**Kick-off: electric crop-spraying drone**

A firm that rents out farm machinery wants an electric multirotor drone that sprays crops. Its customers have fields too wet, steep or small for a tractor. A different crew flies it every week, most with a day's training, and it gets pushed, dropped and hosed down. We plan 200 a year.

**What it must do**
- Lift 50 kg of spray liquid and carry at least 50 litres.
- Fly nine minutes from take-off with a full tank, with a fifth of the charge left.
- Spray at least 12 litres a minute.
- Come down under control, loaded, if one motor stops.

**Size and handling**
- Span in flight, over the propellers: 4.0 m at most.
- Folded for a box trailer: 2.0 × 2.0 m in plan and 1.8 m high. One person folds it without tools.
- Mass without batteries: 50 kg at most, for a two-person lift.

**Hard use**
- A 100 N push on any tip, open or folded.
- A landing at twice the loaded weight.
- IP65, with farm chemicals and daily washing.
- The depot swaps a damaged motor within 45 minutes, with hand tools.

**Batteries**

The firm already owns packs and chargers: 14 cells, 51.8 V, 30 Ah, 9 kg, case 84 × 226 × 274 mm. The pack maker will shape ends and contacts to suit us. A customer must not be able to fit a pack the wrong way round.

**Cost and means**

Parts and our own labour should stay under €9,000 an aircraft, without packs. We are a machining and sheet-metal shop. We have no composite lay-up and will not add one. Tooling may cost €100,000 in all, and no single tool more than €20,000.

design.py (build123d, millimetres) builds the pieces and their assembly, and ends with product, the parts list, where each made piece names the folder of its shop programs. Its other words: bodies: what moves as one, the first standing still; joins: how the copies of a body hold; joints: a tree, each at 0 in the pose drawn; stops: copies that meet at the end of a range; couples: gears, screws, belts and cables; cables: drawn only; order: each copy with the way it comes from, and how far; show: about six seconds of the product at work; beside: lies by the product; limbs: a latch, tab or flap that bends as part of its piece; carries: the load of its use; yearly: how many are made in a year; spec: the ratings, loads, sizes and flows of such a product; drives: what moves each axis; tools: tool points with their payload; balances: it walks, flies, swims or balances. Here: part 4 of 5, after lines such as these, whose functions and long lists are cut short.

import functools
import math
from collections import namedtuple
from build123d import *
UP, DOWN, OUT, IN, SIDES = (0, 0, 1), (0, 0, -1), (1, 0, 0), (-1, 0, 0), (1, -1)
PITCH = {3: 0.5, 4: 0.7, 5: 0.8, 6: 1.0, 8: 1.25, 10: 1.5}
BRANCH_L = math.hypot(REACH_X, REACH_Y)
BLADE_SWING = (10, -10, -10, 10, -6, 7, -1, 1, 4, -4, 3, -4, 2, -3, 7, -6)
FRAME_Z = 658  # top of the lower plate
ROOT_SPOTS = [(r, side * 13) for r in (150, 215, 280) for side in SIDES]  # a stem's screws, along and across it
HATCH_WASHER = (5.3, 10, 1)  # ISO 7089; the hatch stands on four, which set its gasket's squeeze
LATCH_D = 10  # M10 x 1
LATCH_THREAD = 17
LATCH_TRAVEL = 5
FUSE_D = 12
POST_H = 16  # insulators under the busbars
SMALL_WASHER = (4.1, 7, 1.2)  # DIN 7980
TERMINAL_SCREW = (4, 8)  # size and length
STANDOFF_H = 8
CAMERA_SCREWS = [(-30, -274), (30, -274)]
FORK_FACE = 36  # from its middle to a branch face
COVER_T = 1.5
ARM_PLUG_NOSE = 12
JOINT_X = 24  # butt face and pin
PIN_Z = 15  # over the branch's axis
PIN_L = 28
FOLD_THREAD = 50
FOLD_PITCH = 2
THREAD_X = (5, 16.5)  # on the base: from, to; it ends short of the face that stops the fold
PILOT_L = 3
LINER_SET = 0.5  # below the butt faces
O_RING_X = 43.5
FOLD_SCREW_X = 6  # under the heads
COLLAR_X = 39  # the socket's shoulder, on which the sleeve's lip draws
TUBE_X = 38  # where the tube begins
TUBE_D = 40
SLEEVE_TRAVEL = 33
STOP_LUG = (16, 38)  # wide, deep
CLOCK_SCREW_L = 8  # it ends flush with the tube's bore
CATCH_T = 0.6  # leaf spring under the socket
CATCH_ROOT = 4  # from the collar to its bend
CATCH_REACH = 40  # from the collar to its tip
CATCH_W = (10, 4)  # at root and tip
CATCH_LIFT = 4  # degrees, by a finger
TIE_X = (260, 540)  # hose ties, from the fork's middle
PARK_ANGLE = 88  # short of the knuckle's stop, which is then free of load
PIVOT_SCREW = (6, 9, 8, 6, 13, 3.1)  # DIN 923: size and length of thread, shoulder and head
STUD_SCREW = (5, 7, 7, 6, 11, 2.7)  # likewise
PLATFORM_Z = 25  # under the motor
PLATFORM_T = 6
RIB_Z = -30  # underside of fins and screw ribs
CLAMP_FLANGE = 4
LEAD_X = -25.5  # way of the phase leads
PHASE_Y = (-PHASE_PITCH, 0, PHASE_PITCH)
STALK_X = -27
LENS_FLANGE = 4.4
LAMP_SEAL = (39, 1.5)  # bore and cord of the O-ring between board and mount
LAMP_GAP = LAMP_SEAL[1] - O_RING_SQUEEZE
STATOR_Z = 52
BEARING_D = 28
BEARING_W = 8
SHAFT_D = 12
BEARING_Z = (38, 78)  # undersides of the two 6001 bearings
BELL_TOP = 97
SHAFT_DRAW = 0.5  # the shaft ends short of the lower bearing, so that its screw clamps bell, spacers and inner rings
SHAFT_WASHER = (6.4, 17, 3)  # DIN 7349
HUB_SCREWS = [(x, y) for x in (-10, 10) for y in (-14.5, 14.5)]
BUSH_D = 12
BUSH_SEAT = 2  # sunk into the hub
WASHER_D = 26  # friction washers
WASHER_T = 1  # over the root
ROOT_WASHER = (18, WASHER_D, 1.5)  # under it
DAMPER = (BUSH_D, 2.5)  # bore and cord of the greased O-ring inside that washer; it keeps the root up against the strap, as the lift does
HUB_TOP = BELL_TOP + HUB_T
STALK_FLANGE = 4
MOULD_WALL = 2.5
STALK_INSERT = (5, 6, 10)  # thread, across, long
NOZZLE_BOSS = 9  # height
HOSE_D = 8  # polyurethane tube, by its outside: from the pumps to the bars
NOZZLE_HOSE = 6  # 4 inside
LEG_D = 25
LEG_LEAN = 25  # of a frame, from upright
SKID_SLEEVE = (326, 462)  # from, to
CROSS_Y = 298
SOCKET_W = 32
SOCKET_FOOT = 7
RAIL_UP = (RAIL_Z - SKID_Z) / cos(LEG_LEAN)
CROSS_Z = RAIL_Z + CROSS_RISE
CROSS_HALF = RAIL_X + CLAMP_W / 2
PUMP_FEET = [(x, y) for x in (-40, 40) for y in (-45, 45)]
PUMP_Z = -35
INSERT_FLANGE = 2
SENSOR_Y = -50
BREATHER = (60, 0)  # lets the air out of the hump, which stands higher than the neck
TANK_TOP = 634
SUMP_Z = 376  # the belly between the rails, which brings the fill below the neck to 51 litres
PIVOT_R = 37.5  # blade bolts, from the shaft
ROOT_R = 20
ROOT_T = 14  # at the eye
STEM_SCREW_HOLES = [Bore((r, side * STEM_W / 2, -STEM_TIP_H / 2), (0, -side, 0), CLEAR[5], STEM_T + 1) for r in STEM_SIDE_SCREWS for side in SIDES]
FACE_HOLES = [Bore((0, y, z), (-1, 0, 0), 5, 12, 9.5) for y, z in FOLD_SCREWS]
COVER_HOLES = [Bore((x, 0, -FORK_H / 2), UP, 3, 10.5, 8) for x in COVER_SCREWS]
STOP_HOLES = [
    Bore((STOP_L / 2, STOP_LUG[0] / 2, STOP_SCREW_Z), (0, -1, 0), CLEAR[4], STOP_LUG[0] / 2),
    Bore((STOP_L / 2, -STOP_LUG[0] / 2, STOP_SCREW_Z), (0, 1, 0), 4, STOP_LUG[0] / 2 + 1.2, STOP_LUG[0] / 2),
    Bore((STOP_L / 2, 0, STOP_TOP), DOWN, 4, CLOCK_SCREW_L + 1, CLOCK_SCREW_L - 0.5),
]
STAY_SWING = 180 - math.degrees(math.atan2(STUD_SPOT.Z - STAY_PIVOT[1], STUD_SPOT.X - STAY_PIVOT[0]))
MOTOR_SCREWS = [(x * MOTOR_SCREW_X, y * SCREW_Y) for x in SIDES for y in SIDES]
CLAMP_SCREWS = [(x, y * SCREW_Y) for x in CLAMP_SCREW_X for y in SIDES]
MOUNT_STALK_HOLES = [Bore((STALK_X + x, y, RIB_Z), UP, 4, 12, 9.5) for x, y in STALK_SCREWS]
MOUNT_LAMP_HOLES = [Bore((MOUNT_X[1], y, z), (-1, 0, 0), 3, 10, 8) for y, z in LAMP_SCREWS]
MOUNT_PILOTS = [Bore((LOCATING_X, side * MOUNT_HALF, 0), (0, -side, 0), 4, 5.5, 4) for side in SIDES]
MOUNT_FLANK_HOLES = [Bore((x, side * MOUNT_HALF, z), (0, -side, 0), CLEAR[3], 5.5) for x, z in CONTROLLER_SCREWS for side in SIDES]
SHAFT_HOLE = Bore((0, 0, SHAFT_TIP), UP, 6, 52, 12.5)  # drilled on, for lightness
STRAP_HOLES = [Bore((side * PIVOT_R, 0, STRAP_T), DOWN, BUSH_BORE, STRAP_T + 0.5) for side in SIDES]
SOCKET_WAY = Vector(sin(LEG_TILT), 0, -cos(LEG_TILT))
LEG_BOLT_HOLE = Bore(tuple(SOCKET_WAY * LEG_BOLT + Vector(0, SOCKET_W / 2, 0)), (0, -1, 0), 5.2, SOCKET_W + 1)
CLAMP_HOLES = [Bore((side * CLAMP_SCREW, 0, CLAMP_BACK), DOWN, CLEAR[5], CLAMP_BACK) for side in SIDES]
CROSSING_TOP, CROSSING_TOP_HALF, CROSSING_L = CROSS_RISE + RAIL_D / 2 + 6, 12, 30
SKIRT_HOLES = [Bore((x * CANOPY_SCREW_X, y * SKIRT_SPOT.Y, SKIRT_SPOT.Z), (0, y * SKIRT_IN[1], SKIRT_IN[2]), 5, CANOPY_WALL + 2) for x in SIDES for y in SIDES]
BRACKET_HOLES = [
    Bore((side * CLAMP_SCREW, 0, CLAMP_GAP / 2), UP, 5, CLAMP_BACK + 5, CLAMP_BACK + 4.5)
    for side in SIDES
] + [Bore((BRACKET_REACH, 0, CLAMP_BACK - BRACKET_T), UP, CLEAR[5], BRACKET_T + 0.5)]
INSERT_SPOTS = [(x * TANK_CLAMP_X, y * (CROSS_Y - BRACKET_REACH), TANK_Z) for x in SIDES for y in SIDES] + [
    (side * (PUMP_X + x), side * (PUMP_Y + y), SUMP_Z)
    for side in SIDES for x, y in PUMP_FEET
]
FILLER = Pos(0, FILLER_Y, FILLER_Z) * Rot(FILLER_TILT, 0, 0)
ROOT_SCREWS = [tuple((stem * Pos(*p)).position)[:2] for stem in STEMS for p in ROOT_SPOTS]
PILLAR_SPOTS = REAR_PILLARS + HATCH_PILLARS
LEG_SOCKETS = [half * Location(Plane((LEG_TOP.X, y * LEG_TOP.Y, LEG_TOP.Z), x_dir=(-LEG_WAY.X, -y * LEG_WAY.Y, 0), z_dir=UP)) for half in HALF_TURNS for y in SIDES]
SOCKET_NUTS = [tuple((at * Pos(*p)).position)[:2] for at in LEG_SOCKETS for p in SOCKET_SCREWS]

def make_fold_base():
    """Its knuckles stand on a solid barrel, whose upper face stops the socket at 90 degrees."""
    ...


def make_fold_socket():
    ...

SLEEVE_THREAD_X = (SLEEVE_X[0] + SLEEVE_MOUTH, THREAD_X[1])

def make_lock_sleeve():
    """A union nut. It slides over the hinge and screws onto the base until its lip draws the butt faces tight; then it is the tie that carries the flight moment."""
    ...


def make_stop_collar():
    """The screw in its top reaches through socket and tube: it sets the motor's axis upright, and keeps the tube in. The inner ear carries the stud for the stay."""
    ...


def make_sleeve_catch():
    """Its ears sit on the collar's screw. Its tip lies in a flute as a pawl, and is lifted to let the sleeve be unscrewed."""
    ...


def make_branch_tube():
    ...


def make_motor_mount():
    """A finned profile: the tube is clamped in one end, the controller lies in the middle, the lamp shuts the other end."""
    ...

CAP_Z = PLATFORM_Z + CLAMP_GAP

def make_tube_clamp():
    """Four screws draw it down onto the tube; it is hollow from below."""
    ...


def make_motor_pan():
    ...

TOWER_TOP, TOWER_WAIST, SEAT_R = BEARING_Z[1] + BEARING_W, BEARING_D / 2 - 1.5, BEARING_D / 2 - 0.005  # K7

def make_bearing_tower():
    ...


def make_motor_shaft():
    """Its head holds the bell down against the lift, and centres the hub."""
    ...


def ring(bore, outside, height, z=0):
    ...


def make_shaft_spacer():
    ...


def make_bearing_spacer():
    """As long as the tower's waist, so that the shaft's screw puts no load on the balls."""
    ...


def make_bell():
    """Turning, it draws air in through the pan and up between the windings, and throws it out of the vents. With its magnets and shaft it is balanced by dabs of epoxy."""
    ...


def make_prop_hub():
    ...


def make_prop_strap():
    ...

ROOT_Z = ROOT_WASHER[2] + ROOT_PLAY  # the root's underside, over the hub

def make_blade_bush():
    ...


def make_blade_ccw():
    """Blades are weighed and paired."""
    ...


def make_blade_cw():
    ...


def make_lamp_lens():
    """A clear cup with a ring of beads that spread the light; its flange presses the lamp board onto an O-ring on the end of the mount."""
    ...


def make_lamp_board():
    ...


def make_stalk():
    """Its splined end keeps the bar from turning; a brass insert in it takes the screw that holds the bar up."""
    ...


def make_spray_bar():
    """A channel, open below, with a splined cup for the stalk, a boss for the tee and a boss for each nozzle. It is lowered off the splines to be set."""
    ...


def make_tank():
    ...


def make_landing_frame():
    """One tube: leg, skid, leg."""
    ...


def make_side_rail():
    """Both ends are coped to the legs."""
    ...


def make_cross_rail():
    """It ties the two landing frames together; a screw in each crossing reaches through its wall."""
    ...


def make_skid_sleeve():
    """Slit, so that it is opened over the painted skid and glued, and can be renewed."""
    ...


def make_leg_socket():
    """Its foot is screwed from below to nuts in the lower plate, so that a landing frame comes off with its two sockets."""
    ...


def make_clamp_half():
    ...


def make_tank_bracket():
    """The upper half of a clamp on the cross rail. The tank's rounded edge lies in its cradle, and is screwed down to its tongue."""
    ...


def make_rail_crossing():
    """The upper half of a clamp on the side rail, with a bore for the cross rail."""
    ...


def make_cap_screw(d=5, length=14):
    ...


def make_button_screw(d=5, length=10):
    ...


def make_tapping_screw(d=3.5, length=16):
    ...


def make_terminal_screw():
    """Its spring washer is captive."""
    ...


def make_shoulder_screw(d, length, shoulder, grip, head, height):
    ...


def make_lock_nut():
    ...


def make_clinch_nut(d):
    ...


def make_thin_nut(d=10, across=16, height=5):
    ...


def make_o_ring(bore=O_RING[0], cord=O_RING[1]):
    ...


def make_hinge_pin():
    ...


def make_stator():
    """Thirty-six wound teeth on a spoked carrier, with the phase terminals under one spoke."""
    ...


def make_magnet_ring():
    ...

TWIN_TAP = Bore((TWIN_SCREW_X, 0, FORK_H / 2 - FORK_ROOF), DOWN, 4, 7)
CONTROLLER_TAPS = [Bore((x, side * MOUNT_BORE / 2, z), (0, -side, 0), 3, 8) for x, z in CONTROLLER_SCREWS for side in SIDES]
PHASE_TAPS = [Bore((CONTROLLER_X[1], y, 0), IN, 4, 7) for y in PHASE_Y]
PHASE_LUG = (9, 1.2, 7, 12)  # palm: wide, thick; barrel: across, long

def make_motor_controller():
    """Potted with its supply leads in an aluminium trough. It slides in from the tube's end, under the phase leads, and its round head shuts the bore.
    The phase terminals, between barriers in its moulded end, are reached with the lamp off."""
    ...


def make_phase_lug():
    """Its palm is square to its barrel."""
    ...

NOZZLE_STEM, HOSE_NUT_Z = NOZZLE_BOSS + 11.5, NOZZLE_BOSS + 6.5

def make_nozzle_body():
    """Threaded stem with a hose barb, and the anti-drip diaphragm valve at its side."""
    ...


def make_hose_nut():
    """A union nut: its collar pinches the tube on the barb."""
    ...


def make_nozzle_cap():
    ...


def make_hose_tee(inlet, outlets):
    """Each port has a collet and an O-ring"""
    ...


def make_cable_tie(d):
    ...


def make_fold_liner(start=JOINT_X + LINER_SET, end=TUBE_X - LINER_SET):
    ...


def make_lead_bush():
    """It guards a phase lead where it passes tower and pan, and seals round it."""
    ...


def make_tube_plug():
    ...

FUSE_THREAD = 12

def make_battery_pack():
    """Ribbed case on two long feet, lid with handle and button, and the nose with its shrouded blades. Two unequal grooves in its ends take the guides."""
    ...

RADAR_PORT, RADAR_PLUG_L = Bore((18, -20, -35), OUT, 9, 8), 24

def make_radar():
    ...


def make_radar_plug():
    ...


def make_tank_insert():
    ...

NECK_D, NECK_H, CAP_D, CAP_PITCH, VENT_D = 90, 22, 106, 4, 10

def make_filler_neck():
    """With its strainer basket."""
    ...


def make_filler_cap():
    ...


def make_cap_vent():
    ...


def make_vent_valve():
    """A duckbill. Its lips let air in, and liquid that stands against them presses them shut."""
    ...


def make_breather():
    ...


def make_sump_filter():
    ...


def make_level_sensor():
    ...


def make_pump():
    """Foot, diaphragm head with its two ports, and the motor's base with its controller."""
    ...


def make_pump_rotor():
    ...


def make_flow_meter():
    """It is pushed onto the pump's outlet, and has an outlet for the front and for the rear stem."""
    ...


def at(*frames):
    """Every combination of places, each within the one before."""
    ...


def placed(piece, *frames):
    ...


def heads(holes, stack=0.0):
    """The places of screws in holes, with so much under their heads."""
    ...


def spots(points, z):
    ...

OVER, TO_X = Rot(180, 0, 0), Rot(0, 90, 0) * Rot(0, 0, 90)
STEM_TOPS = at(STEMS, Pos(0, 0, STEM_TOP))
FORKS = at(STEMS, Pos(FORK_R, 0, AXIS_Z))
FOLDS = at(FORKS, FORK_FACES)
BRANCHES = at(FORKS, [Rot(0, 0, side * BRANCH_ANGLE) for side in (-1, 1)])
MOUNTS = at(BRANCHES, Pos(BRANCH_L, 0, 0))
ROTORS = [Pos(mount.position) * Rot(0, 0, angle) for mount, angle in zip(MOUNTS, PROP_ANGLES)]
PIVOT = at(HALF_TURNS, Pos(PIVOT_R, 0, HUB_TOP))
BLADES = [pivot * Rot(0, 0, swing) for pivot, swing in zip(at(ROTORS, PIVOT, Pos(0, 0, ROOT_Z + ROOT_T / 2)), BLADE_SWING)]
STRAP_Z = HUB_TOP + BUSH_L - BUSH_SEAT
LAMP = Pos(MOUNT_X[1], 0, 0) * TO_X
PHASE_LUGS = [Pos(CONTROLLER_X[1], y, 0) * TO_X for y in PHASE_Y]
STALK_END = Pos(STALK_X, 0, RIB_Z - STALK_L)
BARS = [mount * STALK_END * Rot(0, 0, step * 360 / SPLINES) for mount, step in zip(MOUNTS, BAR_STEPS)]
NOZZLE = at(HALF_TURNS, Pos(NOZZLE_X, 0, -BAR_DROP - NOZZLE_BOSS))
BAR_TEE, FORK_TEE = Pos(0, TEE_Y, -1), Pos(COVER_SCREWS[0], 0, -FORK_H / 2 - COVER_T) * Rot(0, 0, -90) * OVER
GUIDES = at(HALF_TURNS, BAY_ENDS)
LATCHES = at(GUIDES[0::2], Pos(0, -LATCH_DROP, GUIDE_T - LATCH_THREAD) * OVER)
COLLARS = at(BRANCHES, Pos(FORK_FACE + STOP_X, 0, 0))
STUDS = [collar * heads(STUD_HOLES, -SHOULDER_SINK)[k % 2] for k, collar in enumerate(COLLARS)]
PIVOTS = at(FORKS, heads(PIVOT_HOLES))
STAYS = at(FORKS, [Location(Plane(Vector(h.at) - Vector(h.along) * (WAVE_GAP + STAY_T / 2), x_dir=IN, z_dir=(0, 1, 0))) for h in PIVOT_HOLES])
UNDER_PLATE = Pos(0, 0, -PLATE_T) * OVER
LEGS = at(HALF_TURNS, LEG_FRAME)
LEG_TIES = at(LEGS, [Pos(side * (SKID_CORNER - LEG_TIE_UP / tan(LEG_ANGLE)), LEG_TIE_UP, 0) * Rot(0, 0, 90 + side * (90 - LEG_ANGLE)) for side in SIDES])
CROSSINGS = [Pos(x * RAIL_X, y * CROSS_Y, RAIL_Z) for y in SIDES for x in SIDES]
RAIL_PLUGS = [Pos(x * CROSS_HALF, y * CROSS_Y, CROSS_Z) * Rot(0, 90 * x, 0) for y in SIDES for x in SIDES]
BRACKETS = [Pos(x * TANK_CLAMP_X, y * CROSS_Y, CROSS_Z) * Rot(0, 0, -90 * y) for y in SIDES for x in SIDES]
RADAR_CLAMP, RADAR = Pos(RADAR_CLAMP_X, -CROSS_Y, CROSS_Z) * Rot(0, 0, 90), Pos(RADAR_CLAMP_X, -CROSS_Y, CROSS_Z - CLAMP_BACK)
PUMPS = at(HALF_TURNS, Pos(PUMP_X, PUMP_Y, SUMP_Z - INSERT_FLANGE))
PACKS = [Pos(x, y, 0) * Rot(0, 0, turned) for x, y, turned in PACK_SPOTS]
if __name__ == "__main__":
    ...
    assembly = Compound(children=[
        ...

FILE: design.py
        *placed(make_button_screw(3, 8), FORKS, heads(COVER_HOLES[1:], COVER_T)),  # Cover screw
        *placed(make_hose_tee((0, 1, 0), HOSE_D), FORKS, FORK_TEE),  # Fork tee
        *placed(make_button_screw(3, 12), FORKS, FORK_TEE, Pos(0, 0, 4)),  # Fork tee screw
        *placed(make_fold_base(), FOLDS),  # Fold base
        *placed(make_cap_screw(5, 14), FOLDS, heads(FACE_HOLES, FOLD_SCREW_X)),  # Fold screw
        *placed(make_hinge_pin(), FOLDS, Pos(JOINT_X, PIN_L / 2, PIN_Z) * Rot(90, 0, 0)),  # Hinge pin
        *placed(make_fold_socket(), FOLDS),  # Fold socket
        *placed(make_fold_liner(-PILOT_L, JOINT_X - LINER_SET), FOLDS),  # Base liner
        *placed(make_fold_liner(), FOLDS),  # Socket liner
        *placed(make_o_ring(), FOLDS, Pos(O_RING_X, 0, 0), TO_X),  # Sleeve O-ring
        *placed(make_lock_sleeve(), FOLDS),  # Lock sleeve
        *placed(make_stop_collar(), COLLARS),  # Stop collar
        *placed(make_sleeve_catch(), COLLARS),  # Sleeve catch
        *placed(make_cap_screw(4, 20), COLLARS, heads(STOP_HOLES[:1], CATCH_T)),  # Collar screw
        *placed(make_button_screw(4, CLOCK_SCREW_L), COLLARS, heads(STOP_HOLES[2:])),  # Clock screw
        *placed(make_shoulder_screw(*STUD_SCREW), STUDS),  # Park stud
        *placed(make_branch_tube(), BRANCHES, Pos(FORK_FACE + TUBE_X, 0, 0)),  # Branch tube
        *placed(make_cable_tie(TUBE_D), BRANCHES, [Pos(x, 0, 0) for x in TIE_X]),  # Cable tie
        *placed(make_motor_mount(), MOUNTS),  # Motor mount
        *placed(make_tube_clamp(), MOUNTS),  # Tube clamp
        *placed(make_button_screw(4, 10), MOUNTS, spots(CLAMP_SCREWS, CAP_Z + CLAMP_FLANGE)),  # Clamp screw
        *placed(make_button_screw(4, 4), MOUNTS, heads(MOUNT_PILOTS)),  # Locating screw
        *placed(make_motor_controller(), MOUNTS),  # Motor controller
        *placed(make_button_screw(3, 10), MOUNTS, heads(MOUNT_FLANK_HOLES)),  # Controller screw
        *placed(make_phase_lug(), MOUNTS, PHASE_LUGS),  # Phase lug
        *placed(make_terminal_screw(), MOUNTS, PHASE_LUGS, Pos(0, 0, PHASE_LUG[1])),  # Phase screw
        *placed(make_o_ring(*LAMP_SEAL), MOUNTS, LAMP, Pos(0, 0, LAMP_GAP / 2)),  # Lamp O-ring
        *placed(make_lamp_board(), MOUNTS, LAMP, Pos(0, 0, LAMP_GAP)),  # Lamp board
        *placed(make_lamp_lens(), MOUNTS, LAMP),  # Lamp lens
        *placed(make_button_screw(3, 10), MOUNTS, heads(MOUNT_LAMP_HOLES, LENS_FLANGE)),  # Lamp screw
        *placed(make_motor_pan(), MOUNTS, Pos(0, 0, PLATFORM_Z)),  # Motor pan
        *placed(make_bearing_tower(), MOUNTS),  # Bearing tower
        *placed(make_cap_screw(4, 14), MOUNTS, spots(MOTOR_SCREWS, PLATFORM_Z - PLATFORM_T), OVER),  # Motor screw
        *placed(make_lead_bush(), MOUNTS, [Pos(LEAD_X, y, 0) for y in PHASE_Y]),  # Lead bush
        *placed(make_stator(), MOUNTS),  # Stator
        *placed(ring(17.7, BEARING_D, BEARING_W), MOUNTS, [Pos(0, 0, z) for z in BEARING_Z]),  # Bearing outer ring
        *placed(ring(SHAFT_D, 17.1, BEARING_W), ROTORS, [Pos(0, 0, z) for z in BEARING_Z]),  # Bearing inner ring
        *placed(make_motor_shaft(), ROTORS),  # Motor shaft
        *placed(make_shaft_spacer(), ROTORS, Pos(0, 0, TOWER_TOP)),  # Shaft spacer
        *placed(make_bearing_spacer(), ROTORS, Pos(0, 0, BEARING_Z[0] + BEARING_W)),  # Bearing spacer
        *placed(ring(*SHAFT_WASHER), ROTORS, Pos(0, 0, BEARING_Z[0] - SHAFT_WASHER[2])),  # Shaft washer
        *placed(make_button_screw(6, 12), ROTORS, heads([SHAFT_HOLE], SHAFT_DRAW + SHAFT_WASHER[2])),  # Shaft screw
        *placed(make_bell(), ROTORS),  # Bell
        *placed(make_magnet_ring(), ROTORS),  # Magnet ring
        *placed(make_prop_hub(), ROTORS, Pos(0, 0, BELL_TOP)),  # Prop hub
        *placed(make_cap_screw(4, 16), ROTORS, spots(HUB_SCREWS, HUB_TOP)),  # Hub screw
        *placed(make_blade_bush(), ROTORS, PIVOT, Pos(0, 0, -BUSH_SEAT)),  # Blade bush
        *placed(ring(*ROOT_WASHER), ROTORS, PIVOT),  # Root washer
        *placed(make_o_ring(*DAMPER), ROTORS, PIVOT, Pos(0, 0, ROOT_Z / 2)),  # Blade O-ring
        *placed(ring(BUSH_D + 0.3, WASHER_D, WASHER_T), ROTORS, PIVOT, Pos(0, 0, ROOT_Z + ROOT_T)),  # Friction washer
        *placed(make_blade_cw(), [b for k, b in enumerate(BLADES) if k % 4 < 2]),  # Blade CW
        *placed(make_blade_ccw(), [b for k, b in enumerate(BLADES) if k % 4 > 1]),  # Blade CCW
        *placed(make_prop_strap(), ROTORS, Pos(0, 0, STRAP_Z)),  # Prop strap
        *placed(make_button_screw(6, 30), ROTORS, Pos(0, 0, STRAP_Z), heads(STRAP_HOLES)),  # Blade bolt
        *placed(make_stalk(), MOUNTS, Pos(STALK_X, 0, RIB_Z)),  # Stalk
        *placed(make_button_screw(4, 12), MOUNTS, heads(MOUNT_STALK_HOLES, STALK_FLANGE)),  # Stalk screw
        *placed(make_spray_bar(), BARS),  # Spray bar
        *placed(ring(*STALK_INSERT, -STALK_INSERT[2]), MOUNTS, STALK_END, OVER),  # Stalk insert
        *placed(ring(*HATCH_WASHER), BARS, Pos(0, 0, -MOULD_WALL) * OVER),  # Swivel washer
        *placed(make_button_screw(5, 12), BARS, Pos(0, 0, -MOULD_WALL - HATCH_WASHER[2]) * OVER),  # Swivel screw
        *placed(make_hose_tee(UP, NOZZLE_HOSE), BARS, BAR_TEE),  # Bar tee
        *placed(make_tapping_screw(3.5, 16), BARS, BAR_TEE, Pos(0, 0, 4)),  # Bar tee screw
        *placed(make_nozzle_body(), BARS, NOZZLE),  # Nozzle body
        *placed(make_nozzle_cap(), BARS, NOZZLE),  # Nozzle cap
        *placed(make_thin_nut(), BARS, NOZZLE, Pos(0, 0, NOZZLE_BOSS)),  # Nozzle nut
        *placed(make_hose_nut(), BARS, NOZZLE, Pos(0, 0, HOSE_NUT_Z)),  # Hose nut
        *placed(make_landing_frame(), LEGS),  # Landing frame
        *placed(make_side_rail(), LEGS, Pos(0, RAIL_UP, 0)),  # Side rail
        *placed(make_skid_sleeve(), LEGS, [Pos(x, 0, 0) for x in (SKID_SLEEVE[0], -SKID_SLEEVE[1])], Rot(180 - LEG_LEAN, 0, 0)),  # Skid sleeve
        *placed(make_leg_socket(), LEG_SOCKETS),  # Leg socket
        *placed(make_clinch_nut(5), spots(SOCKET_NUTS, FRAME_Z)),  # Socket nut
        *placed(make_cap_screw(5, 12), spots(SOCKET_NUTS, FRAME_Z - SOCKET_FOOT), UNDER_PLATE),  # Socket screw
        *placed(make_cable_tie(LEG_D), LEG_TIES),  # Leg tie
        *placed(make_cap_screw(5, 40), LEG_SOCKETS, heads([LEG_BOLT_HOLE])),  # Leg bolt
        *placed(make_lock_nut(), LEG_SOCKETS, heads([LEG_BOLT_HOLE], -SOCKET_W), OVER),  # Leg nut
        *placed(make_cross_rail(), [Pos(0, side * CROSS_Y, CROSS_Z) for side in SIDES]),  # Cross rail
        *placed(make_tube_plug(), RAIL_PLUGS),  # Rail plug
        *placed(make_rail_crossing(), CROSSINGS),  # Rail crossing
        *placed(make_button_screw(5, 10), CROSSINGS, Pos(0, 0, CROSSING_TOP)),  # Rail lock screw
        *placed(make_tank_bracket(), [*BRACKETS, RADAR_CLAMP]),  # Tank bracket
        *placed(make_clamp_half(), [*CROSSINGS, *BRACKETS, RADAR_CLAMP], OVER),  # Clamp half
        *placed(make_cap_screw(5, 25), at(CROSSINGS + BRACKETS, OVER, heads(CLAMP_HOLES)) + at(RADAR_CLAMP, OVER, heads(CLAMP_HOLES, 3))),  # Rail screw
        *placed(make_cap_screw(5, 16), BRACKETS, heads(BRACKET_HOLES[2:])),  # Tank screw
        RADAR * make_radar(),  # Radar-1
        RADAR * heads([RADAR_PORT])[0] * make_radar_plug(),  # Radar plug-1
        Location() * make_tank(),  # Tank-1
        *placed(make_tank_insert(), [Pos(*p) for p in INSERT_SPOTS]),  # Tank insert
        FILLER * make_filler_neck(),  # Filler neck-1
        FILLER * make_filler_cap(),  # Filler cap-1
        FILLER * make_cap_vent(),  # Cap vent-1
        FILLER * make_vent_valve(),  # Vent valve-1
        Pos(0, 0, SUMP_Z) * make_sump_filter(),  # Sump filter-1
        Pos(*BREATHER, TANK_TOP) * make_breather(),  # Breather-1
        Pos(0, SENSOR_Y, SUMP_Z) * make_level_sensor(),  # Level sensor-1
        *placed(make_pump(), PUMPS),  # Pump
        *placed(make_pump_rotor(), PUMPS),  # Pump rotor
        *placed(make_flow_meter(), PUMPS),  # Flow meter
        *placed(make_cap_screw(5, 12), PUMPS, spots(PUMP_FEET, -3), OVER),  # Pump screw
        *placed(make_battery_pack(), PACKS),  # Battery pack
    ])


# The product's data
def one(name, number=1):
    return f"{name}-{number}"


def of(k, *names):
    """The copies that belong to arm, rotor or side k; a name stands alone, or with its count for each."""
    return [one(name, k * each + i + 1) for name, each in ((n, 1) if isinstance(n, str) else n for n in names) for i in range(each)]


def every(name, count):
    return of(0, (name, count))


def spot(frame, *point):
    return [round(v, 3) for v in (frame * Pos(*point)).position]


def way(frame, *direction):
    return [round(v, 5) for v in ((frame * Pos(*direction)).position - frame.position).normalized()]


def made(material, finish, **more):
    return {"material": material, "finish": finish, **more}


def unit(name, material, finish, grams, **more):
    return {"bought": name, "material": material, "finish": finish, "grams": grams, **more}


def thread(d, start, end, male=False, pitch=None):
    return {"male": male, "d": d, "pitch": pitch or PITCH[d], "from": list(start), "to": list(end)}


ALLOY, HARD, SHEET, NYLON, STAINLESS = "aluminium 6061-T6", "aluminium 7075-T6", "aluminium 5052-H32", "PA6-GF30", "stainless steel 303"
BLACK, CARBON, PAINT, PLASTIC, RUBBER = "#18191b anodised aluminium", "#2a2c30 anodised aluminium", "#1e2022 paint", "#1d1e20 plastic", "black rubber"
MADE = {
    "Lower plate": made(HARD, CARBON), "Upper plate": made(HARD, CARBON), "Pillar": made(ALLOY, "aluminium"), "Side wall": made(SHEET, BLACK),
    "End wall": made(SHEET, BLACK), "Deck hatch": made(SHEET, BLACK), "Hatch gasket": made("foam", RUBBER),
    "Latch guide": made("acetal (POM)", PLASTIC), "Pack guide": made("acetal (POM)", PLASTIC), "Busbar": made("copper", "tin"), "Hub board": made("FR4", "green"),
    "Canopy": made("ASA", "#ff6a22 plastic"), "Canopy gasket": made("foam", RUBBER), "Canopy block": made(ALLOY, BLACK),
    "Stem channel": made(ALLOY, PAINT), "Stem floor": made(ALLOY, PAINT), "Root seal": made("rubber EPDM", RUBBER), "Fork": made(HARD, BLACK),
    "Stem spacer": made(ALLOY, "aluminium"), "Stem bung": made("foam", RUBBER), "Fork cover": made(SHEET, BLACK),
    "Fold base": made(HARD, BLACK, threads=[thread(FOLD_THREAD, (THREAD_X[0], 0, 0), (THREAD_X[1], 0, 0), True, FOLD_PITCH)]), "Fold socket": made(HARD, BLACK),
    "Lock sleeve": made(ALLOY, BLACK, threads=[thread(FOLD_THREAD, *[(x, 0, 0) for x in SLEEVE_THREAD_X], False, FOLD_PITCH)]),
    "Sleeve catch": made("stainless spring steel 301", "stainless steel", flexible=True),
    "Stop collar": made(ALLOY, BLACK), "Branch tube": made(HARD, CARBON), "Motor mount": made(ALLOY, BLACK), "Tube clamp": made(ALLOY, BLACK),
    "Motor pan": made("aluminium 3003-H14", BLACK), "Bearing tower": made(ALLOY, BLACK), "Motor shaft": made(STAINLESS, "stainless steel"),
    "Shaft spacer": made(STAINLESS, "stainless steel"), "Bearing spacer": made(HARD, "aluminium"), "Bell": made(ALLOY, BLACK),
    "Prop hub": made(HARD, BLACK), "Prop strap": made(HARD, BLACK), "Blade bush": made(STAINLESS, "stainless steel"), "Blade CW": made(NYLON, "#434850 plastic"),
    "Blade CCW": made(NYLON, "#434850 plastic"),
    "Lamp lens": made("PC", "clear"), "Lamp board": made("FR4", "white"), "Stalk": made(NYLON, PLASTIC), "Spray bar": made(NYLON, PLASTIC),
    "Tank": made("HDPE", "#e9ebf5 plastic"), "Landing frame": made(ALLOY, PAINT), "Side rail": made(ALLOY, PAINT), "Cross rail": made(ALLOY, BLACK),
    "Skid sleeve": made("foam", RUBBER), "Leg socket": made(ALLOY, BLACK), "Clamp half": made(ALLOY, BLACK), "Rail crossing": made(ALLOY, BLACK),
    "Tank bracket": made(ALLOY, BLACK), "Park stay": made(HARD, BLACK),
}

# Screws in metal are set with medium threadlocker, which also seals those that pass into the power bay.
STANDARD = {
    "ISO7380 M5x10": ["Lower plate screw", "Upper plate screw", "Block screw", "Rail lock screw"],
    "ISO7380 M5x8": ["Insulator screw"], "ISO7380 M5x12": ["Busbar screw", "Hatch screw", "Swivel screw"],
    "ISO7380 M4x4": ["Locating screw"], "ISO7380 M4x8": ["Camera screw", "Twin socket screw", "Clock screw", "Tank socket screw"],
    "ISO7380 M4x10": ["Canopy screw", "Clamp screw", "Plug screw"], "ISO7380 M4x12": ["Stalk screw"],
    "ISO7380 M3x5": ["Board screw"], "ISO7380 M3x6": ["Standoff screw"], "ISO7380 M3x8": ["Cover screw"], "ISO7380 M3x10": ["Lamp screw", "Controller screw"],
    "ISO7380 M3x12": ["Fork tee screw"],
    "ISO7380 M6x10": ["Lug screw"], "ISO7380 M6x12": ["Shaft screw"], "ISO7380 M6x14": ["Stem screw"], "ISO7380 M6x30": ["Blade bolt"],
    "ISO4762 M4x12": ["Guide screw"], "ISO4762 M4x14": ["Motor screw"], "ISO4762 M4x16": ["Hub screw"], "ISO4762 M4x20": ["Collar screw"],
    "ISO4762 M5x8": ["Fork screw"], "ISO4762 M5x12": ["Pump screw", "Socket screw"],
    "ISO4762 M5x14": ["Fold screw"], "ISO4762 M5x25": ["Rail screw"], "ISO4762 M5x16": ["Tank screw"], "ISO4762 M5x40": ["Leg bolt"],
    "TAPPING 3.5x16": ["Bar tee screw"], "CLINCH M4": ["Guide nut", "Plug nut", "Tank socket nut"], "CLINCH M5": ["Socket nut"],
    "ISO4035 M10x1": ["Nozzle nut", "Latch nut"], "ISO7040 M5": ["Leg nut"], "ISO7089 M5": ["Hatch washer", "Swivel washer"], "DIN137 M8": ["Stay wave washer"],
    "ISO2338 8x28": ["Hinge pin"], "BEARING 6001": ["Bearing outer ring", "Bearing inner ring"],
}
MOTOR = "frameless outrunner motor kit 9630, 100 KV, 14S, 36 slots, 40 magnets, 8 mm2 silicone leads, 8.2 N m and 4500 W continuous, 7500 W for ten seconds"
PUMP = "diaphragm pump with brushless outrunner motor 44 to 60.9 V 60 W and controller, 8 L/min, 0.5 MPa, push-in inlet for 12 mm tube, IP67"
NOZZLE_UNIT = "anti-drip spray nozzle, M10x1 stem, bayonet cap, 110 degree fan"  # its valve opens at 0.5 bar; the stem ends in a barb for 6 x 4 tube
FILLER_UNIT = "spin-weld filler neck 90 mm with lift-out strainer, gasket and vented screw cap"
CAMERA_UNIT = "FPV camera 12 V with two LED lamps 6 W, IP67"
LATCH_UNIT = "stainless index plunger M10x1, pin 5, travel 5, spring 6 to 14 N, no rest position"
FUSE_UNIT = "panel fuse holder 6.3 x 32, IP67, with {} A ceramic fuse for 125 V DC, 10 kA"
PACK_UNIT = "finger-safe blind-mate battery socket 100 V 300 A, 400 A for a minute, floating contacts, interlock and CAN pins, flange and gasket, IP67"
ARM_UNIT = "100 V, 70 A continuous, 150 A for a minute, two 7 mm contacts and two signal pins, IP67"
TANK_UNIT = "keyed latching connector, 16 poles, 100 V 7 A, IP67"
SEAL_UNIT = "slit cable entry grommet for a 30 mm hole, gripping {} leads"


def taps(holes):
    return [thread(h.d, h.at, Vector(h.at) + Vector(h.along) * h.depth) for h in holes]


BOUGHT = {
    "Stator": unit(MOTOR, "electrical steel and copper", "copper", 780), "Magnet ring": unit(MOTOR, "steel and NdFeB", "zinc steel", 250),
    "Motor controller": unit(
        "sensorless motor controller 14S 120 A, potted with its 8 mm2 supply leads, three M4 phase terminals and 12 V lamp socket", "aluminium", BLACK, 130,
        threads=taps(CONTROLLER_TAPS + PHASE_TAPS),
    ),
    "Phase lug": unit("crimp ring terminal M4, 8 to 10 mm2, bent 90 degrees", "copper", "tin", 3),
    "Arm plug": unit(f"keyed latching plug {ARM_UNIT}", "PA6-GF30 V0", PLASTIC, 22),  # its contacts are snapped in after the leads are drawn through the fold
    "Twin socket": unit(f"potted twin socket with bracket, each {ARM_UNIT}", "PA6-GF30 V0", PLASTIC, 45, threads=taps([TWIN_TAP])),
    "Tank socket": unit(f"flanged socket of a {TANK_UNIT}", "PBT", PLASTIC, 24), "Tank plug": unit(f"plug of a {TANK_UNIT}", "PBT", PLASTIC, 20),
    "Radar plug": unit("keyed push-pull plug, 4 poles, 30 V 2 A, IP67", "PA6", PLASTIC, 5),
    "Stay screw": unit("shoulder screw DIN 923 M6 x 6", "stainless steel", "stainless steel", 7, threads=[thread(PIVOT_SCREW[0], (0, 0, 0), (0, 0, -PIVOT_SCREW[1]), True)]),
    "Park stud": unit("shoulder screw DIN 923 M5 x 6", "stainless steel", "stainless steel", 4.5, threads=[thread(STUD_SCREW[0], (0, 0, 0), (0, 0, -STUD_SCREW[1]), True)]),
    "Stalk insert": {"bought": "INSERT M5x10", "material": "brass", "finish": "brass"},
    "Shaft washer": unit("thick washer DIN 7349, 6.4 x 17 x 3", "stainless steel", "stainless steel", 4.6),
    "Friction washer": unit("acetal washer 12.3 x 26 x 1", "acetal (POM)", PLASTIC, 0.6), "Root washer": unit("acetal washer 18 x 26 x 1.5", "acetal (POM)", PLASTIC, 0.5),
    "Lug washer": unit("spring washer DIN 7980 M6", "stainless steel", "stainless steel", 0.5),
    **dict.fromkeys(("Feed screw", "Phase screw"), unit(
        "button head screw M4 x 8 with captive spring washer", "stainless steel", "stainless steel", 1.4,
        threads=[thread(TERMINAL_SCREW[0], (0, 0, 0), (0, 0, SMALL_WASHER[2] - TERMINAL_SCREW[1]), True)],
    )),
    "Nozzle body": unit(NOZZLE_UNIT, "acetal (POM)", PLASTIC, 20, threads=[thread(10, (0, 0, 0), (0, 0, NOZZLE_STEM), True, 1)]),
    "Nozzle cap": unit(NOZZLE_UNIT, "acetal (POM)", "#a81e2d plastic", 6),
    "Hose nut": unit("union nut M10x1 for 6 x 4 tube", "acetal (POM)", PLASTIC, 1, threads=[thread(10, (0, 0, 0), (0, 0, NOZZLE_STEM - HOSE_NUT_Z + 1), False, 1)]),
    "Fork tee": unit("push-in hose tee 3 x 8 mm, with lug", "PBT", PLASTIC, 10),
    "Bar tee": unit("push-in hose tee 8 mm to 2 x 6 mm, upright, with lug", "PBT", PLASTIC, 10),
    **{name: unit("weatherproof nylon cable tie, 3.6 x 1.1", "PA6", PLASTIC, grams, flexible=True) for name, grams in (("Cable tie", 0.8), ("Stem tie", 1), ("Leg tie", 0.6))},
    "Lead bush": unit("ribbed cable bush 8 x 6 x 9, 180 C", "silicone", RUBBER, 0.3), "Rail plug": unit("ribbed end plug for tube 22 x 2", "TPE", RUBBER, 2),
    "Base liner": unit("ribbed cable sleeve 16 x 14 x 26.5", "TPU", RUBBER, 1.5), "Socket liner": unit("ribbed cable sleeve 16 x 14 x 13", "TPU", RUBBER, 0.8),
    "Blade O-ring": {"bought": "ORING 12x2.5", "material": "rubber FKM", "finish": RUBBER},
    "Lamp O-ring": {"bought": "ORING 39x1.5", "material": "rubber FKM", "finish": RUBBER},
    "Sleeve O-ring": {"bought": "ORING 43x1.5", "material": "rubber FKM", "finish": RUBBER},
    "Feed lug": unit("crimp ring terminal M4, 1 to 2.5 mm2", "copper", "tin", 1),
    "Floor seal": unit(SEAL_UNIT.format("six"), "rubber EPDM", RUBBER, 7), "Deck seal": unit(SEAL_UNIT.format("nine"), "rubber EPDM", RUBBER, 7),
    "Port plug": unit("blind grommet for a 63 mm hole, IP67", "rubber EPDM", RUBBER, 12),
    "Grommet": unit("rubber grommet 30 x 26 x 2.5", "rubber EPDM", RUBBER, 3),
    **{
        name: unit(FUSE_UNIT.format(amps), "PBT", PLASTIC, 12, threads=[thread(FUSE_D, (0, 0, 0), (0, 0, -FUSE_THREAD), True, 1)])
        for name, amps in (("Fuse holder", 15), ("Module fuse holder", 3))
    },
    "Fuse nut": unit("nut M12x1 of a panel fuse holder", "PA6", PLASTIC, 0.5, threads=[thread(FUSE_D, (0, 0, 0), (0, 0, 3), False, 1)]),
    "Insulator": unit(
        "busbar standoff insulator M5 x 16, 600 V", "bakelite", "#a02a20 plastic", 9,
        threads=[thread(5, (0, 0, 0), (0, 0, 6.5)), thread(5, (0, 0, POST_H), (0, 0, POST_H - 6.5))],
    ),
    "Standoff": unit("hexagon standoff M3 x 8", "brass", "brass", 1.3, threads=[thread(3, (0, 0, 0), (0, 0, STANDOFF_H))]),
    "Cable lug": unit("crimp ring terminal M6, 16 to 35 mm2", "copper", "tin", 12),
    "Latch body": unit(LATCH_UNIT, "stainless steel", "stainless steel", 10, threads=[thread(LATCH_D, (0, 0, 0), (0, 0, -LATCH_THREAD), True, 1)]),
    "Latch pin": unit(LATCH_UNIT, "stainless steel", PLASTIC, 10),
    "Pack plug": unit(PACK_UNIT, "PA6-GF30 V0", PLASTIC, 110), "Plug gasket": unit(PACK_UNIT, "foam", RUBBER, 0.4),
    "Battery pack": unit(
        "lithium-polymer battery pack 14S 51.8 V 30 Ah with 500 A fuse, protection board with CAN, thermistors, and push-button solid-state switch with precharge and interlock",
        "aluminium", "#b4b8bc paint", 9000,
    ),
    "Flight controller": unit(
        "agricultural flight controller 5 V 3 W, two ORed supply inputs, two CAN ports, three inertial units, two barometers, ports for GNSS, two flow meters and level switch, IP65",
        "aluminium", BLACK, 90,
    ),
    "Power module": unit("power module 14S to 5 V 3 A and 12 V 5 A, with bus voltage sensing, potted", "aluminium", BLACK, 45),
    "Bus hub": unit("CAN bus hub 12 V, two ORed supply inputs, 10 ports, IP65", "ABS", PLASTIC, 60),
    "Radio": unit("radio and video link 12 V 8 W with camera port, fan and two aerials, IP65", "aluminium", BLACK, 130),
    "GNSS puck": unit("GNSS receiver and compass 5 V, IP67", "ASA", "#3a3538 plastic", 50),
    "Camera": unit(CAMERA_UNIT, "aluminium", "#2c2e31 paint", 120, threads=[thread(4, (*p, 0), (*p, 8)) for p in CAMERA_SCREWS]),
    "Camera lamp": unit(CAMERA_UNIT, "PC", "#dfe3e6 plastic", 5),
    "Radar": unit("terrain radar 24 GHz 12 V 3 W, IP67", "ASA", PLASTIC, 150),
    "Tank insert": unit(
        "spin-weld blind insert M5, brass thread in polyethylene", "HDPE", "#e9ebf5 plastic", 3, threads=[thread(5, (0, 0, -INSERT_FLANGE), (0, 0, 9.5))],
    ),
    "Filler neck": unit(FILLER_UNIT, "HDPE", "#e9ebf5 plastic", 55, threads=[thread(NECK_D, (0, 0, 4), (0, 0, NECK_H), True, CAP_PITCH)]),
    "Filler cap": unit(FILLER_UNIT, "PP", PLASTIC, 55, threads=[thread(NECK_D, (0, 0, 7), (0, 0, NECK_H), False, CAP_PITCH)]),
    "Cap vent": unit(FILLER_UNIT, "PP", "white plastic", 2), "Vent valve": unit("duckbill check valve 6 mm, opens at 5 mbar", "rubber FKM", RUBBER, 0.3),
    "Breather": unit("spin-weld tank breather with splash valve, 6 mm bore", "HDPE", "#e9ebf5 plastic", 4),
    "Sump filter": unit("spin-weld tank outlet with screw-off bowl and mesh filter, two push-in ports for 12 mm tube", "HDPE", "#e9ebf5 plastic", 45),
    "Level sensor": unit("spin-weld float level switch 5 V", "HDPE", "#e9ebf5 plastic", 15),
    "Pump": unit(PUMP, "PA6-GF30", PLASTIC, 545), "Pump rotor": unit(PUMP, "aluminium", BLACK, 140),
    "Flow meter": unit("turbine flow meter 5 V, 0.5 to 10 L/min, two push-in outlets for 8 mm tube", "acetal (POM)", "white plastic", 40),
}
PIECES = {name: {"folder": name.lower().replace(" ", "_"), **entry} for name, entry in MADE.items()} | {
    name: {"bought": size, "material": "stainless steel", "finish": "stainless steel"}
    for size, names in STANDARD.items() for name in names
} | BOUGHT
EIGHT, FOUR, TWO = range(8), range(4), range(2)
ARMS, SPINS = [f"branch {k + 1}" for k in EIGHT], [1 if k % 2 else -1 for k in EIGHT]
BLADE_NAMES = [one("Blade CCW" if k % 4 > 1 else "Blade CW", k // 4 * 2 + k % 2 + 1) for k in range(16)]
SLEEVE_LEAD = FOLD_PITCH / 360  # mm a degree; after 5 3/4 turns the sleeve is off the base's thread and free to slide, and is taken on at the same lead
TO_HUB_SCREW = Vector(HUB_SCREWS[-1]) - Vector(PIVOT_R, 0)
BLADE_RANGE = math.degrees(math.atan2(TO_HUB_SCREW.Y, TO_HUB_SCREW.X) - math.asin((ROOT_R + 3.5) / TO_HUB_SCREW.length))  # until the root meets that screw's head

BODIES = {"frame": ["Lower plate-1"], "filler cap": ["Filler cap-1", "Cap vent-1", "Vent valve-1"]}
JOINS = [  # spin welds
    ["Filler neck-1", "Tank-1", "weld"], ["Breather-1", "Tank-1", "weld"], ["Sump filter-1", "Tank-1", "weld"], ["Level sensor-1", "Tank-1", "weld"],
    *[[insert, "Tank-1", "weld"] for insert in every("Tank insert", len(INSERT_SPOTS))],
]
JOINS += [  # foam tape
    [copy, seat, "glue"]
    for copies, seat in ((["Flight controller-1", "Radio-1"], "Upper plate-1"), ([*every("Power module", 2), "Bus hub-1"], "Deck hatch-1"), (["GNSS puck-1"], "Stem channel-4"))
    for copy in copies
]
JOINS += [  # self-clinching nuts
    [nut, sheet, "press"]
    for nuts, sheet in (
        (every("Socket nut", len(SOCKET_NUTS)) + every("Tank socket nut", 2), "Lower plate-1"), (every("Plug nut", 4), "Upper plate-1"),
        *[(of(k, ("Guide nut", 4)), *of(k, "Side wall")) for k in TWO],
    )
    for nut in nuts
]
JOINS += [["Tank plug-1", "Tank socket-1", "press"], ["Radar plug-1", "Radar-1", "press"]]  # tight on their seals; their latches are left out
JOINS += [["Cap vent-1", "Filler cap-1", "press"], ["Vent valve-1", "Cap vent-1", "press"], ["Hatch gasket-1", "Upper plate-1", "glue"]]
JOINS += [  # sprung in and held by their lips
    ["Floor seal-1", "Lower plate-1", "press"], *[[seal, "Upper plate-1", "press"] for seal in ("Deck seal-1", "Grommet-1", *every("Port plug", 4))],
]
JOINTS = [{
    "name": "filler cap", "type": "screw", "on": "frame", "moves": "filler cap", "at": spot(FILLER, 0, 0, 0), "axis": way(FILLER, *UP), "pitch": CAP_PITCH,
    "range": [0, 1350], "comes_out": True,
}]
STOPS, DRIVES, LIMBS, COUPLES = [], [], [], []
for k in TWO:
    JOINS.append([*of(k, "Side rail", "Landing frame"), "weld"])  # TIG, all round, before the frame is aged
    JOINS.append([*of(k, "Flow meter", "Pump"), "press"])  # a push-in fitting with collet and O-ring
    JOINS.append([*of(k, "Canopy gasket"), "Upper plate-1", "glue"])  # self-adhesive
    JOINS += [[sleeve, *of(k, "Landing frame"), "glue"] for sleeve in of(k, ("Skid sleeve", 2))]
    # A bead of sealant runs round each wall, to both plates and to the stems.
    JOINS += [[wall, plate, "glue"] for wall in of(k, "Side wall", "End wall") for plate in ("Lower plate-1", "Upper plate-1")]
    JOINS += [[tie, *of(k, "Landing frame"), "tie"] for tie in of(k, ("Leg tie", 2))]
    BODIES |= {f"pump {k + 1}": of(k, "Pump rotor"), f"latch {k + 1}": of(k, "Latch pin")}
    JOINTS.append({
        "name": f"latch {k + 1}", "type": "slide", "on": "frame", "moves": f"latch {k + 1}", "at": spot(LATCHES[k], 0, 0, 0), "axis": way(LATCHES[k], *UP),
        "range": [0, LATCH_TRAVEL], "holds_by": of(k, "Latch pin", "Latch body"),
    })
    JOINTS.append({
        "name": f"pump {k + 1}", "type": "hinge", "on": "frame", "moves": f"pump {k + 1}", "at": spot(PUMPS[k], 0, 50, PUMP_Z), "axis": way(PUMPS[k], 0, 1, 0),
    })
    DRIVES.append({"joint": f"pump {k + 1}", "by": of(k, "Pump", "Pump rotor"), "rated": 0.19, "peak": 0.5, "speed": 18000})
for k in FOUR:
    JOINS.append([*of(k, "Stem floor", "Stem channel"), "weld"])  # TIG, both seams from end to end
    JOINS += [[*of(k, "Stem floor"), "Lower plate-1", "glue"], [*of(k, "Stem channel"), "Upper plate-1", "glue"]]  # screwed down wet, on a film of sealant
    JOINS += [[*of(k, "Stem bung", "Twin socket"), "press"], [*of(k, "Stem tie", "Stem channel"), "tie"]]
    JOINS += [[*of(k, "Root seal", "Stem channel"), "glue"], [*of(k, "Fork", "Stem channel"), "glue"]]  # sealant; epoxy
    JOINS += [
        [*of(k, "Clamp half"), one("Side rail", 2 - k % 2), "clamp"], [*of(k + 4, "Clamp half"), one("Cross rail", k // 2 + 1), "clamp"],
        [*of(k, "Rail plug"), one("Cross rail", k // 2 + 1), "press"],
    ]
JOINS.append(["Clamp half-9", "Cross rail-2", "clamp"])
for k in EIGHT:
    arm, rotor, sleeve, stay, fold = ARMS[k], f"rotor {k + 1}", f"sleeve {k + 1}", f"stay {k + 1}", FOLDS[k]
    BODIES[arm] = of(
        k, "Fold socket", "Socket liner", ("Nozzle nut", 2), "Branch tube", "Stop collar", "Sleeve catch", "Collar screw", "Clock screw", ("Cable tie", 2), "Motor mount",
        "Park stud", "Tube clamp", ("Clamp screw", 4), ("Locating screw", 2), "Motor controller", ("Controller screw", 4), ("Phase lug", 3),
        ("Phase screw", 3), "Lamp O-ring", "Lamp board", "Lamp lens", ("Lamp screw", 2), "Motor pan", "Bearing tower", ("Lead bush", 3), ("Motor screw", 4), "Stator",
        ("Bearing outer ring", 2), "Stalk", "Stalk insert", ("Stalk screw", 4), "Spray bar", "Swivel washer", "Swivel screw", "Bar tee", "Bar tee screw", ("Nozzle body", 2),
        ("Nozzle cap", 2), ("Hose nut", 2),
    )
    BODIES[rotor] = of(
        k, "Bell", "Magnet ring", "Motor shaft", "Shaft spacer", "Bearing spacer", ("Bearing inner ring", 2), "Shaft washer", "Shaft screw", "Prop hub", ("Hub screw", 4),
        ("Blade bush", 2), ("Root washer", 2), ("Blade O-ring", 2), ("Friction washer", 2), "Prop strap", ("Blade bolt", 2),
    )
    BODIES |= {sleeve: of(k, "Lock sleeve", "Sleeve O-ring"), stay: of(k, "Park stay")}
    unlocked = {f"catch {k + 1}": CATCH_LIFT, f"{sleeve}.turn": SLEEVE_TRAVEL / SLEEVE_LEAD}
    LIMBS.append({
        "name": f"catch {k + 1}", "of": one("Sleeve catch", k + 1), "box": [[-CATCH_REACH - 1, -CATCH_W[0], -STOP_LUG[1] - 1], [-CATCH_ROOT - 1, CATCH_W[0], 0]],
        "at": spot(COLLARS[k], -CATCH_ROOT - 1, 0, -STOP_LUG[1]), "axis": way(COLLARS[k], 0, -1, 0), "range": [0, CATCH_LIFT],
    })
    JOINS.append([*of(k, "Arm plug"), one("Twin socket", k // 2 + 1), "press"])  # the plugs sit tight on their contacts; their latches are left out
    # Epoxy holds tube, stator and magnets; the lamp board is bedded in silicone, and the controller in heat paste. The insert is pressed in hot.
    pairs = [
        ("Hinge pin", "Fold base", "press"), ("Base liner", "Fold base", "press"), ("Socket liner", "Fold socket", "press"), ("Branch tube", "Fold socket", "glue"),
        ("Stop collar", "Fold socket", "clamp"), ("Tube clamp", "Branch tube", "clamp"), ("Lamp board", "Lamp lens", "glue"), ("Stator", "Bearing tower", "glue"),
        ("Magnet ring", "Bell", "glue"), ("Motor shaft", "Bell", "press"), ("Stalk insert", "Stalk", "press"),
    ]
    JOINS += [[*of(k, a, b), how] for a, b, how in pairs]
    JOINS += [
        [copy, *of(k, seat), how]
        for copies, seat, how in (
            (("Bearing outer ring", 2), "Bearing tower", "press"), (("Bearing inner ring", 2), "Motor shaft", "press"), (("Lead bush", 3), "Bearing tower", "press"),
            (("Cable tie", 2), "Branch tube", "tie"),
        )
        for copy in of(k, copies)
    ]
    JOINTS += [
        {
            "name": f"fold {k + 1}", "type": "hinge", "on": "frame", "moves": arm, "at": spot(fold, JOINT_X, 0, PIN_Z), "axis": way(fold, 0, -1, 0), "range": [0, 90],
            "after": unlocked, "holds_by": of(k, "Lock sleeve", "Fold base"),
        },
        {
            "name": stay, "type": "hinge", "on": "frame", "moves": stay, "at": spot(STAYS[k], 0, 0, 0), "axis": way(STAYS[k], *UP), "range": [0, STAY_SWING],
            "after": unlocked | {f"fold {k + 1}": PARK_ANGLE}, "holds_by": of(k, "Stay wave washer", "Park stay"),
        },
        {  # it is unscrewed from the base, and then slides back along the socket
            "name": sleeve, "type": "turn-slide", "on": arm, "moves": sleeve, "at": spot(fold, COLLAR_X, 0, 0), "axis": way(fold, 1, 0, 0),
            "range": [0, SLEEVE_TRAVEL], "after": {f"catch {k + 1}": CATCH_LIFT}, "holds_by": of(k, "Sleeve O-ring", "Fold socket"),
        },
        {"name": rotor, "type": "hinge", "on": arm, "moves": rotor, "at": spot(MOUNTS[k], 0, 0, STATOR_Z), "axis": list(UP)},
    ]
    COUPLES.append({"follows": f"{sleeve}.slide", "drive": f"{sleeve}.turn", "ratio": SLEEVE_LEAD, "between": of(k, "Lock sleeve", "Fold base")})
    STOPS += [{"joint": f"fold {k + 1}", "at": angle, "between": of(k, "Fold socket", "Fold base")} for angle in (0, 90)] + [
        {"joint": f"{sleeve}.slide", "at": end, "between": of(k, "Lock sleeve", stop)}
        for end, stop in ((0, "Fold socket"), (SLEEVE_TRAVEL, "Stop collar"))
    ]
    STOPS += [
        {"joint": stay, "at": end, "between": [*of(k, "Park stay"), stop]}
        for end, stop in ((0, one("Fork screw", k // 2 * 4 + 2 - k % 2)), (STAY_SWING, one("Park stud", k + 1)))
    ]
    DRIVES.append({"joint": rotor, "by": of(k, "Stator", "Magnet ring"), "rated": 8.2, "peak": 11, "speed": 30000})  # 0.095 N m per ampere at 86 and 115 A; 5,000 rpm without blades
for k, blade in enumerate(BLADE_NAMES):
    BODIES[f"blade {k + 1}"], ends = [blade], [-BLADE_RANGE - BLADE_SWING[k], BLADE_RANGE - BLADE_SWING[k]]
    JOINTS.append({
        "name": f"blade {k + 1}", "type": "hinge", "on": f"rotor {k // 2 + 1}", "moves": f"blade {k + 1}", "at": spot(BLADES[k], 0, 0, 0), "axis": list(UP),
        "range": ends, "holds_by": [one("Friction washer", k + 1), blade],
    })
    STOPS += [{"joint": f"blade {k + 1}", "at": end, "between": [blade, one("Hub screw", k // 2 * 4 + screw)]} for end, screw in zip(ends, (2, 1) if k % 2 else (3, 4))]


def put(copies, side=UP, travel=60, frame=Location()):
    return {"put": copies if isinstance(copies, list) else [copies], "from": way(frame, *side), "travel": travel}


def driven(copies, places, travel=45):
    """Screws, each along its own axis."""
    return [put(copy, UP, travel, place) for copy, place in zip(copies, places)]


def group(name, first, *steps):
    return {"group": name, "steps": [{"put": [first]}, *steps]}


ORDER = [
    {"put": ["Lower plate-1"]}, put(every("Socket nut", len(SOCKET_NUTS)) + every("Tank socket nut", 2), UP, 20), {"put": ["Floor seal-1"], "in_place": "opened"},
    put("Tank socket-1", DOWN, 30), put(every("Tank socket screw", 2), DOWN, 30),
    put(every("Pillar", len(PILLAR_SPOTS)) + every("Insulator", 4) + every("Standoff", 4) + every("Canopy block", 4) + ["Camera-1"]),
    put(every("Camera lamp", 2), (0, -1, 0)),
    put(
        every("Lower plate screw", len(PILLAR_SPOTS)) + every("Insulator screw", 4) + every("Standoff screw", 4) + every("Block screw", 4) + every("Camera screw", 2),
        DOWN,
    ),
    put([*every("Busbar", 2), "Hub board-1"]), put(every("Busbar screw", 4) + every("Board screw", 4)),
]
for k in TWO:
    leg, sockets = LEGS[k], LEG_SOCKETS[2 * k : 2 * k + 2]
    steps = [
        {"put": of(k, "Side rail"), "path": [[100 * v for v in way(leg, 0, -1, 0)], [100 * v for v in way(leg, *UP)]]},
        {"put": of(k, ("Skid sleeve", 2)), "in_place": "opened"},
    ]
    for n, socket in enumerate(sockets, 2 * k):
        steps += [put(of(n, "Leg socket"), -SOCKET_WAY, 60, socket), put(of(n, "Leg bolt"), (0, 1, 0), 60, socket), put(of(n, "Leg nut"), (0, -1, 0), 30, socket)]
    ORDER += [group(f"legs {k + 1}", *of(k, "Landing frame"), *steps), put(f"@legs {k + 1}", DOWN, 100)]
    steps = []
    for n, name in enumerate(("Latch guide", "Pack guide"), 2 * k):
        steps += [put(of(n, ("Guide nut", 2)), DOWN, 20, GUIDES[n]), put(of(k, name), UP, 30, GUIDES[n]), put(of(n, ("Guide screw", 2)), UP, 30, GUIDES[n])]
    ORDER += [
        group(f"bay {k + 1}", *of(k, "Side wall"), *steps), put(f"@bay {k + 1}", UP, 120),
        put(of(k, "Latch nut"), UP, 30, LATCHES[k]), put(of(k, "Latch body", "Latch pin"), UP, 30, LATCHES[k]),
    ]
ORDER.append(put(every("Socket screw", len(SOCKET_NUTS)), DOWN, 20))
for k in FOUR:  # each stem is finished with its harness, which is drawn in from the fork, lugs first
    fork = FORKS[k]
    ORDER += [
        group(f"harness {k + 1}", *of(k, "Twin socket"), put(of(k, "Stem bung"), IN, 20, fork)),
        group(
            f"stem {k + 1}", *of(k, "Stem channel"), put(of(k, ("Stem spacer", len(ROOT_SPOTS))), DOWN), put(of(k, "Stem floor"), DOWN),
            put(of(k, "Root seal"), OUT, 290, fork), put(of(k, "Fork"), OUT, 80, fork), *driven(of(k, ("Fork screw", 4)), at(STEM_TOPS[k], heads(STEM_SCREW_HOLES))),
            {"put": [f"@harness {k + 1}"], "path": [[16 * v for v in way(fork, *OUT)], [0, 0, -60]]}, put(of(k, "Twin socket screw")),
            *[put(of(n, name), UP, 30, PIVOTS[n]) for n in (2 * k, 2 * k + 1) for name in ("Stay wave washer", "Park stay", "Stay screw")],
        ),
        put(f"@stem {k + 1}", UP, 80),
    ]
STEM_SCREWS = every("Stem screw", 2 * len(ROOT_SCREWS))
ORDER += [
    put(STEM_SCREWS[: len(ROOT_SCREWS)], DOWN, 30), put(every("End wall", 2)),
    put([*every("Cable lug", 12), *(one("Feed lug", n) for n in (1, 2, 4, 5))]), put([one("Feed lug", n) for n in (3, 6)]),
    put(every("Lug washer", 12)),
    group(
        "deck", "Upper plate-1", put(every("Plug nut", 4), DOWN, 20), {"put": ["Deck seal-1", "Grommet-1"], "in_place": "opened"},
        put([*every("Module fuse holder", 2), "Fuse holder-1", "Hatch gasket-1"]), put(every("Fuse nut", 3), DOWN),
    ),
    put("@deck", UP, 80), put(STEM_SCREWS[len(ROOT_SCREWS) :] + every("Upper plate screw", 4) + every("Hatch washer", 4)),
    put(every("Plug gasket", 2)), put(every("Pack plug", 2)), put(every("Plug screw", 4) + every("Lug screw", 12) + every("Feed screw", 4)),
    {"put": every("Port plug", 4), "in_place": "opened"}, put("Deck hatch-1"), put(every("Hatch screw", 4)), {"put": every("Stem tie", 4), "in_place": "tied"},
    put(["Flight controller-1", *every("Power module", 2), "Bus hub-1", "Radio-1", "GNSS puck-1", *every("Canopy gasket", 2)]),
    group(
        "tank", "Tank-1", put([*every("Tank insert", len(INSERT_SPOTS)), "Sump filter-1", "Level sensor-1"], DOWN), put("Breather-1"),
        put("Filler neck-1", UP, 80, FILLER), put("Filler cap-1", UP, 40, FILLER), put("Cap vent-1", UP, 20, FILLER),
        put("Vent valve-1", UP, 30, FILLER),
        *[step for k in TWO for step in (put(of(k, "Pump", "Pump rotor"), DOWN), put(of(k, ("Pump screw", 4)), DOWN), put(of(k, "Flow meter"), OUT, 40, PUMPS[k]))],
        put(every("Tank bracket", 4), DOWN), put(every("Tank screw", 4), DOWN),
    ),
    put(every("Rail crossing", 4), UP, 30), put("@tank", DOWN, 640), put("Tank bracket-5", (0, -1, 0), 160), put(every("Cross rail", 2), OUT, 2 * CROSS_HALF + 150),
    put(every("Clamp half", 9), DOWN), put("Radar-1", DOWN), put(every("Rail screw", 18), DOWN), put(every("Rail lock screw", 4), UP, 20),
    *driven(every("Rail plug", 4), RAIL_PLUGS), put("Tank plug-1", (0, 1, 0), 30), put("Radar plug-1", IN, 30),
]
for k in EIGHT:
    fold, mount = FOLDS[k], MOUNTS[k]
    ORDER += [
        put(of(k, "Fold base"), OUT, 30, fold), put(of(k, ("Fold screw", 4)), OUT, 50, fold), put(of(k, "Base liner"), OUT, 45, fold),
        group(f"branch {k + 1}", *of(k, "Fold socket"), put(of(k, "Socket liner"), OUT, 80, fold), put(of(k, "Branch tube"), OUT, 70, fold)),
        put(f"@branch {k + 1}", OUT, 40, fold), put(of(k, "Hinge pin"), (0, SPINS[k], 0), 50, fold),
        group(f"sleeve {k + 1}", *of(k, "Lock sleeve"), {"put": of(k, "Sleeve O-ring"), "in_place": "opened"}), put(f"@sleeve {k + 1}", OUT, BRANCH_L, fold),
        put(of(k, "Stop collar"), OUT, BRANCH_L, fold), put(of(k, "Clock screw"), UP, 30), put(of(k, "Sleeve catch"), DOWN, 30),
        put(of(k, "Collar screw"), (0, 1, 0), 30, mount), put(of(k, "Park stud"), UP, 30, STUDS[k]),
        group(f"bell {k + 1}", *of(k, "Bell"), put(of(k, "Magnet ring"), DOWN), put(of(k, "Motor shaft"), UP, 80), put(of(k, "Shaft spacer"), DOWN, 70)),
        group(
            f"motor {k + 1}", *of(k, "Bearing tower"), put(of(2 * k, "Bearing outer ring", "Bearing inner ring"), DOWN, 30), put(of(k, "Bearing spacer"), UP, 50),
            put(of(2 * k + 1, "Bearing outer ring", "Bearing inner ring"), UP, 30),
            put(of(k, "Motor pan"), DOWN, 40), put(of(k, ("Lead bush", 3)), UP, 30), put(of(k, "Stator"), UP, 40), put(f"@bell {k + 1}", UP, 70),
            put(of(k, "Shaft washer"), DOWN, 30), put(of(k, "Shaft screw"), DOWN, 40),
        ),
        group(
            f"bar {k + 1}", *of(k, "Spray bar"), put(of(k, ("Nozzle body", 2)), DOWN, 40), put(of(k, ("Nozzle nut", 2)), UP, 20), put(of(k, ("Nozzle cap", 2)), DOWN, 20),
            put(of(k, "Bar tee", ("Hose nut", 2)), UP, 30), put(of(k, "Bar tee screw"), UP, 30),
        ),
        group(f"stalk {k + 1}", *of(k, "Stalk"), put(of(k, "Stalk insert"), DOWN, 20)),
        group(f"lamp {k + 1}", *of(k, "Lamp lens"), put(of(k, "Lamp board"), IN, 20, mount), put(of(k, "Lamp O-ring"), IN, 20, mount)),
        group(  # the phase leads go through the slot with their lugs on, and are laid along the bore's roof
            f"power unit {k + 1}", *of(k, "Motor mount"), put(f"@motor {k + 1}", UP, 50), put(of(k, ("Motor screw", 4)), DOWN, 70),
            put(of(k, "Motor controller"), IN, 150, mount), *driven(of(k, ("Controller screw", 4)), at(mount, heads(MOUNT_FLANK_HOLES))),
            *[put(of(k, (name, 3)), OUT, 30, mount) for name in ("Phase lug", "Phase screw")],
            put(f"@lamp {k + 1}", OUT, 20, mount), put(of(k, ("Lamp screw", 2)), OUT, 30, mount),
        ),
        put(f"@power unit {k + 1}", OUT, 70, mount), *driven(of(k, ("Locating screw", 2)), at(mount, heads(MOUNT_PILOTS))),  # its leads are drawn on to the fork
        {"put": of(k, "Arm plug"), "path": [[(ARM_PLUG_NOSE + 1) * v for v in way(FORKS[k // 2], *OUT)], [0, 0, -60]]}, put(f"@stalk {k + 1}", DOWN, 30),
    ]
ORDER += [
    put(every("Tube clamp", 8), UP, 30), put(every("Clamp screw", 32), UP, 50), put(every("Fork cover", 4), DOWN, 30),
    put(every("Stalk screw", 32), DOWN, 120),
    *[put(copies, DOWN, 40) for k in EIGHT for copies in (f"@bar {k + 1}", of(k, "Swivel washer"), of(k, "Swivel screw"))],
    *[put(of(k, "Cover screw", "Fork tee"), DOWN, 40) for k in FOUR], put(every("Fork tee screw", 4), DOWN, 30),
    {"put": every("Cable tie", 16) + every("Leg tie", 4), "in_place": "tied"},
    put(every("Prop hub", 8)), put(every("Hub screw", 32) + every("Blade bush", 16)), put(every("Root washer", 16)), put(every("Blade O-ring", 16)),
    put(BLADE_NAMES), put(every("Friction washer", 16)), put(every("Prop strap", 8)), put(every("Blade bolt", 16)),
    put("Canopy-1", UP, 200), *driven(every("Canopy screw", 4), heads(SKIRT_HOLES)),
    *[put(of(k, "Battery pack"), (IN, OUT)[k], 200, PACKS[k]) for k in TWO],
]


def lead(d, finish, *stations):
    """A cable or hose through stations: a body, a frame, and a point and a direction in that frame."""
    return {"d": d, "finish": finish, "through": [[body, spot(frame, *point), way(frame, *direction)] for body, frame, point, direction in stations]}


def fixed(point, direction, frame=Location()):
    return "frame", frame, point, direction
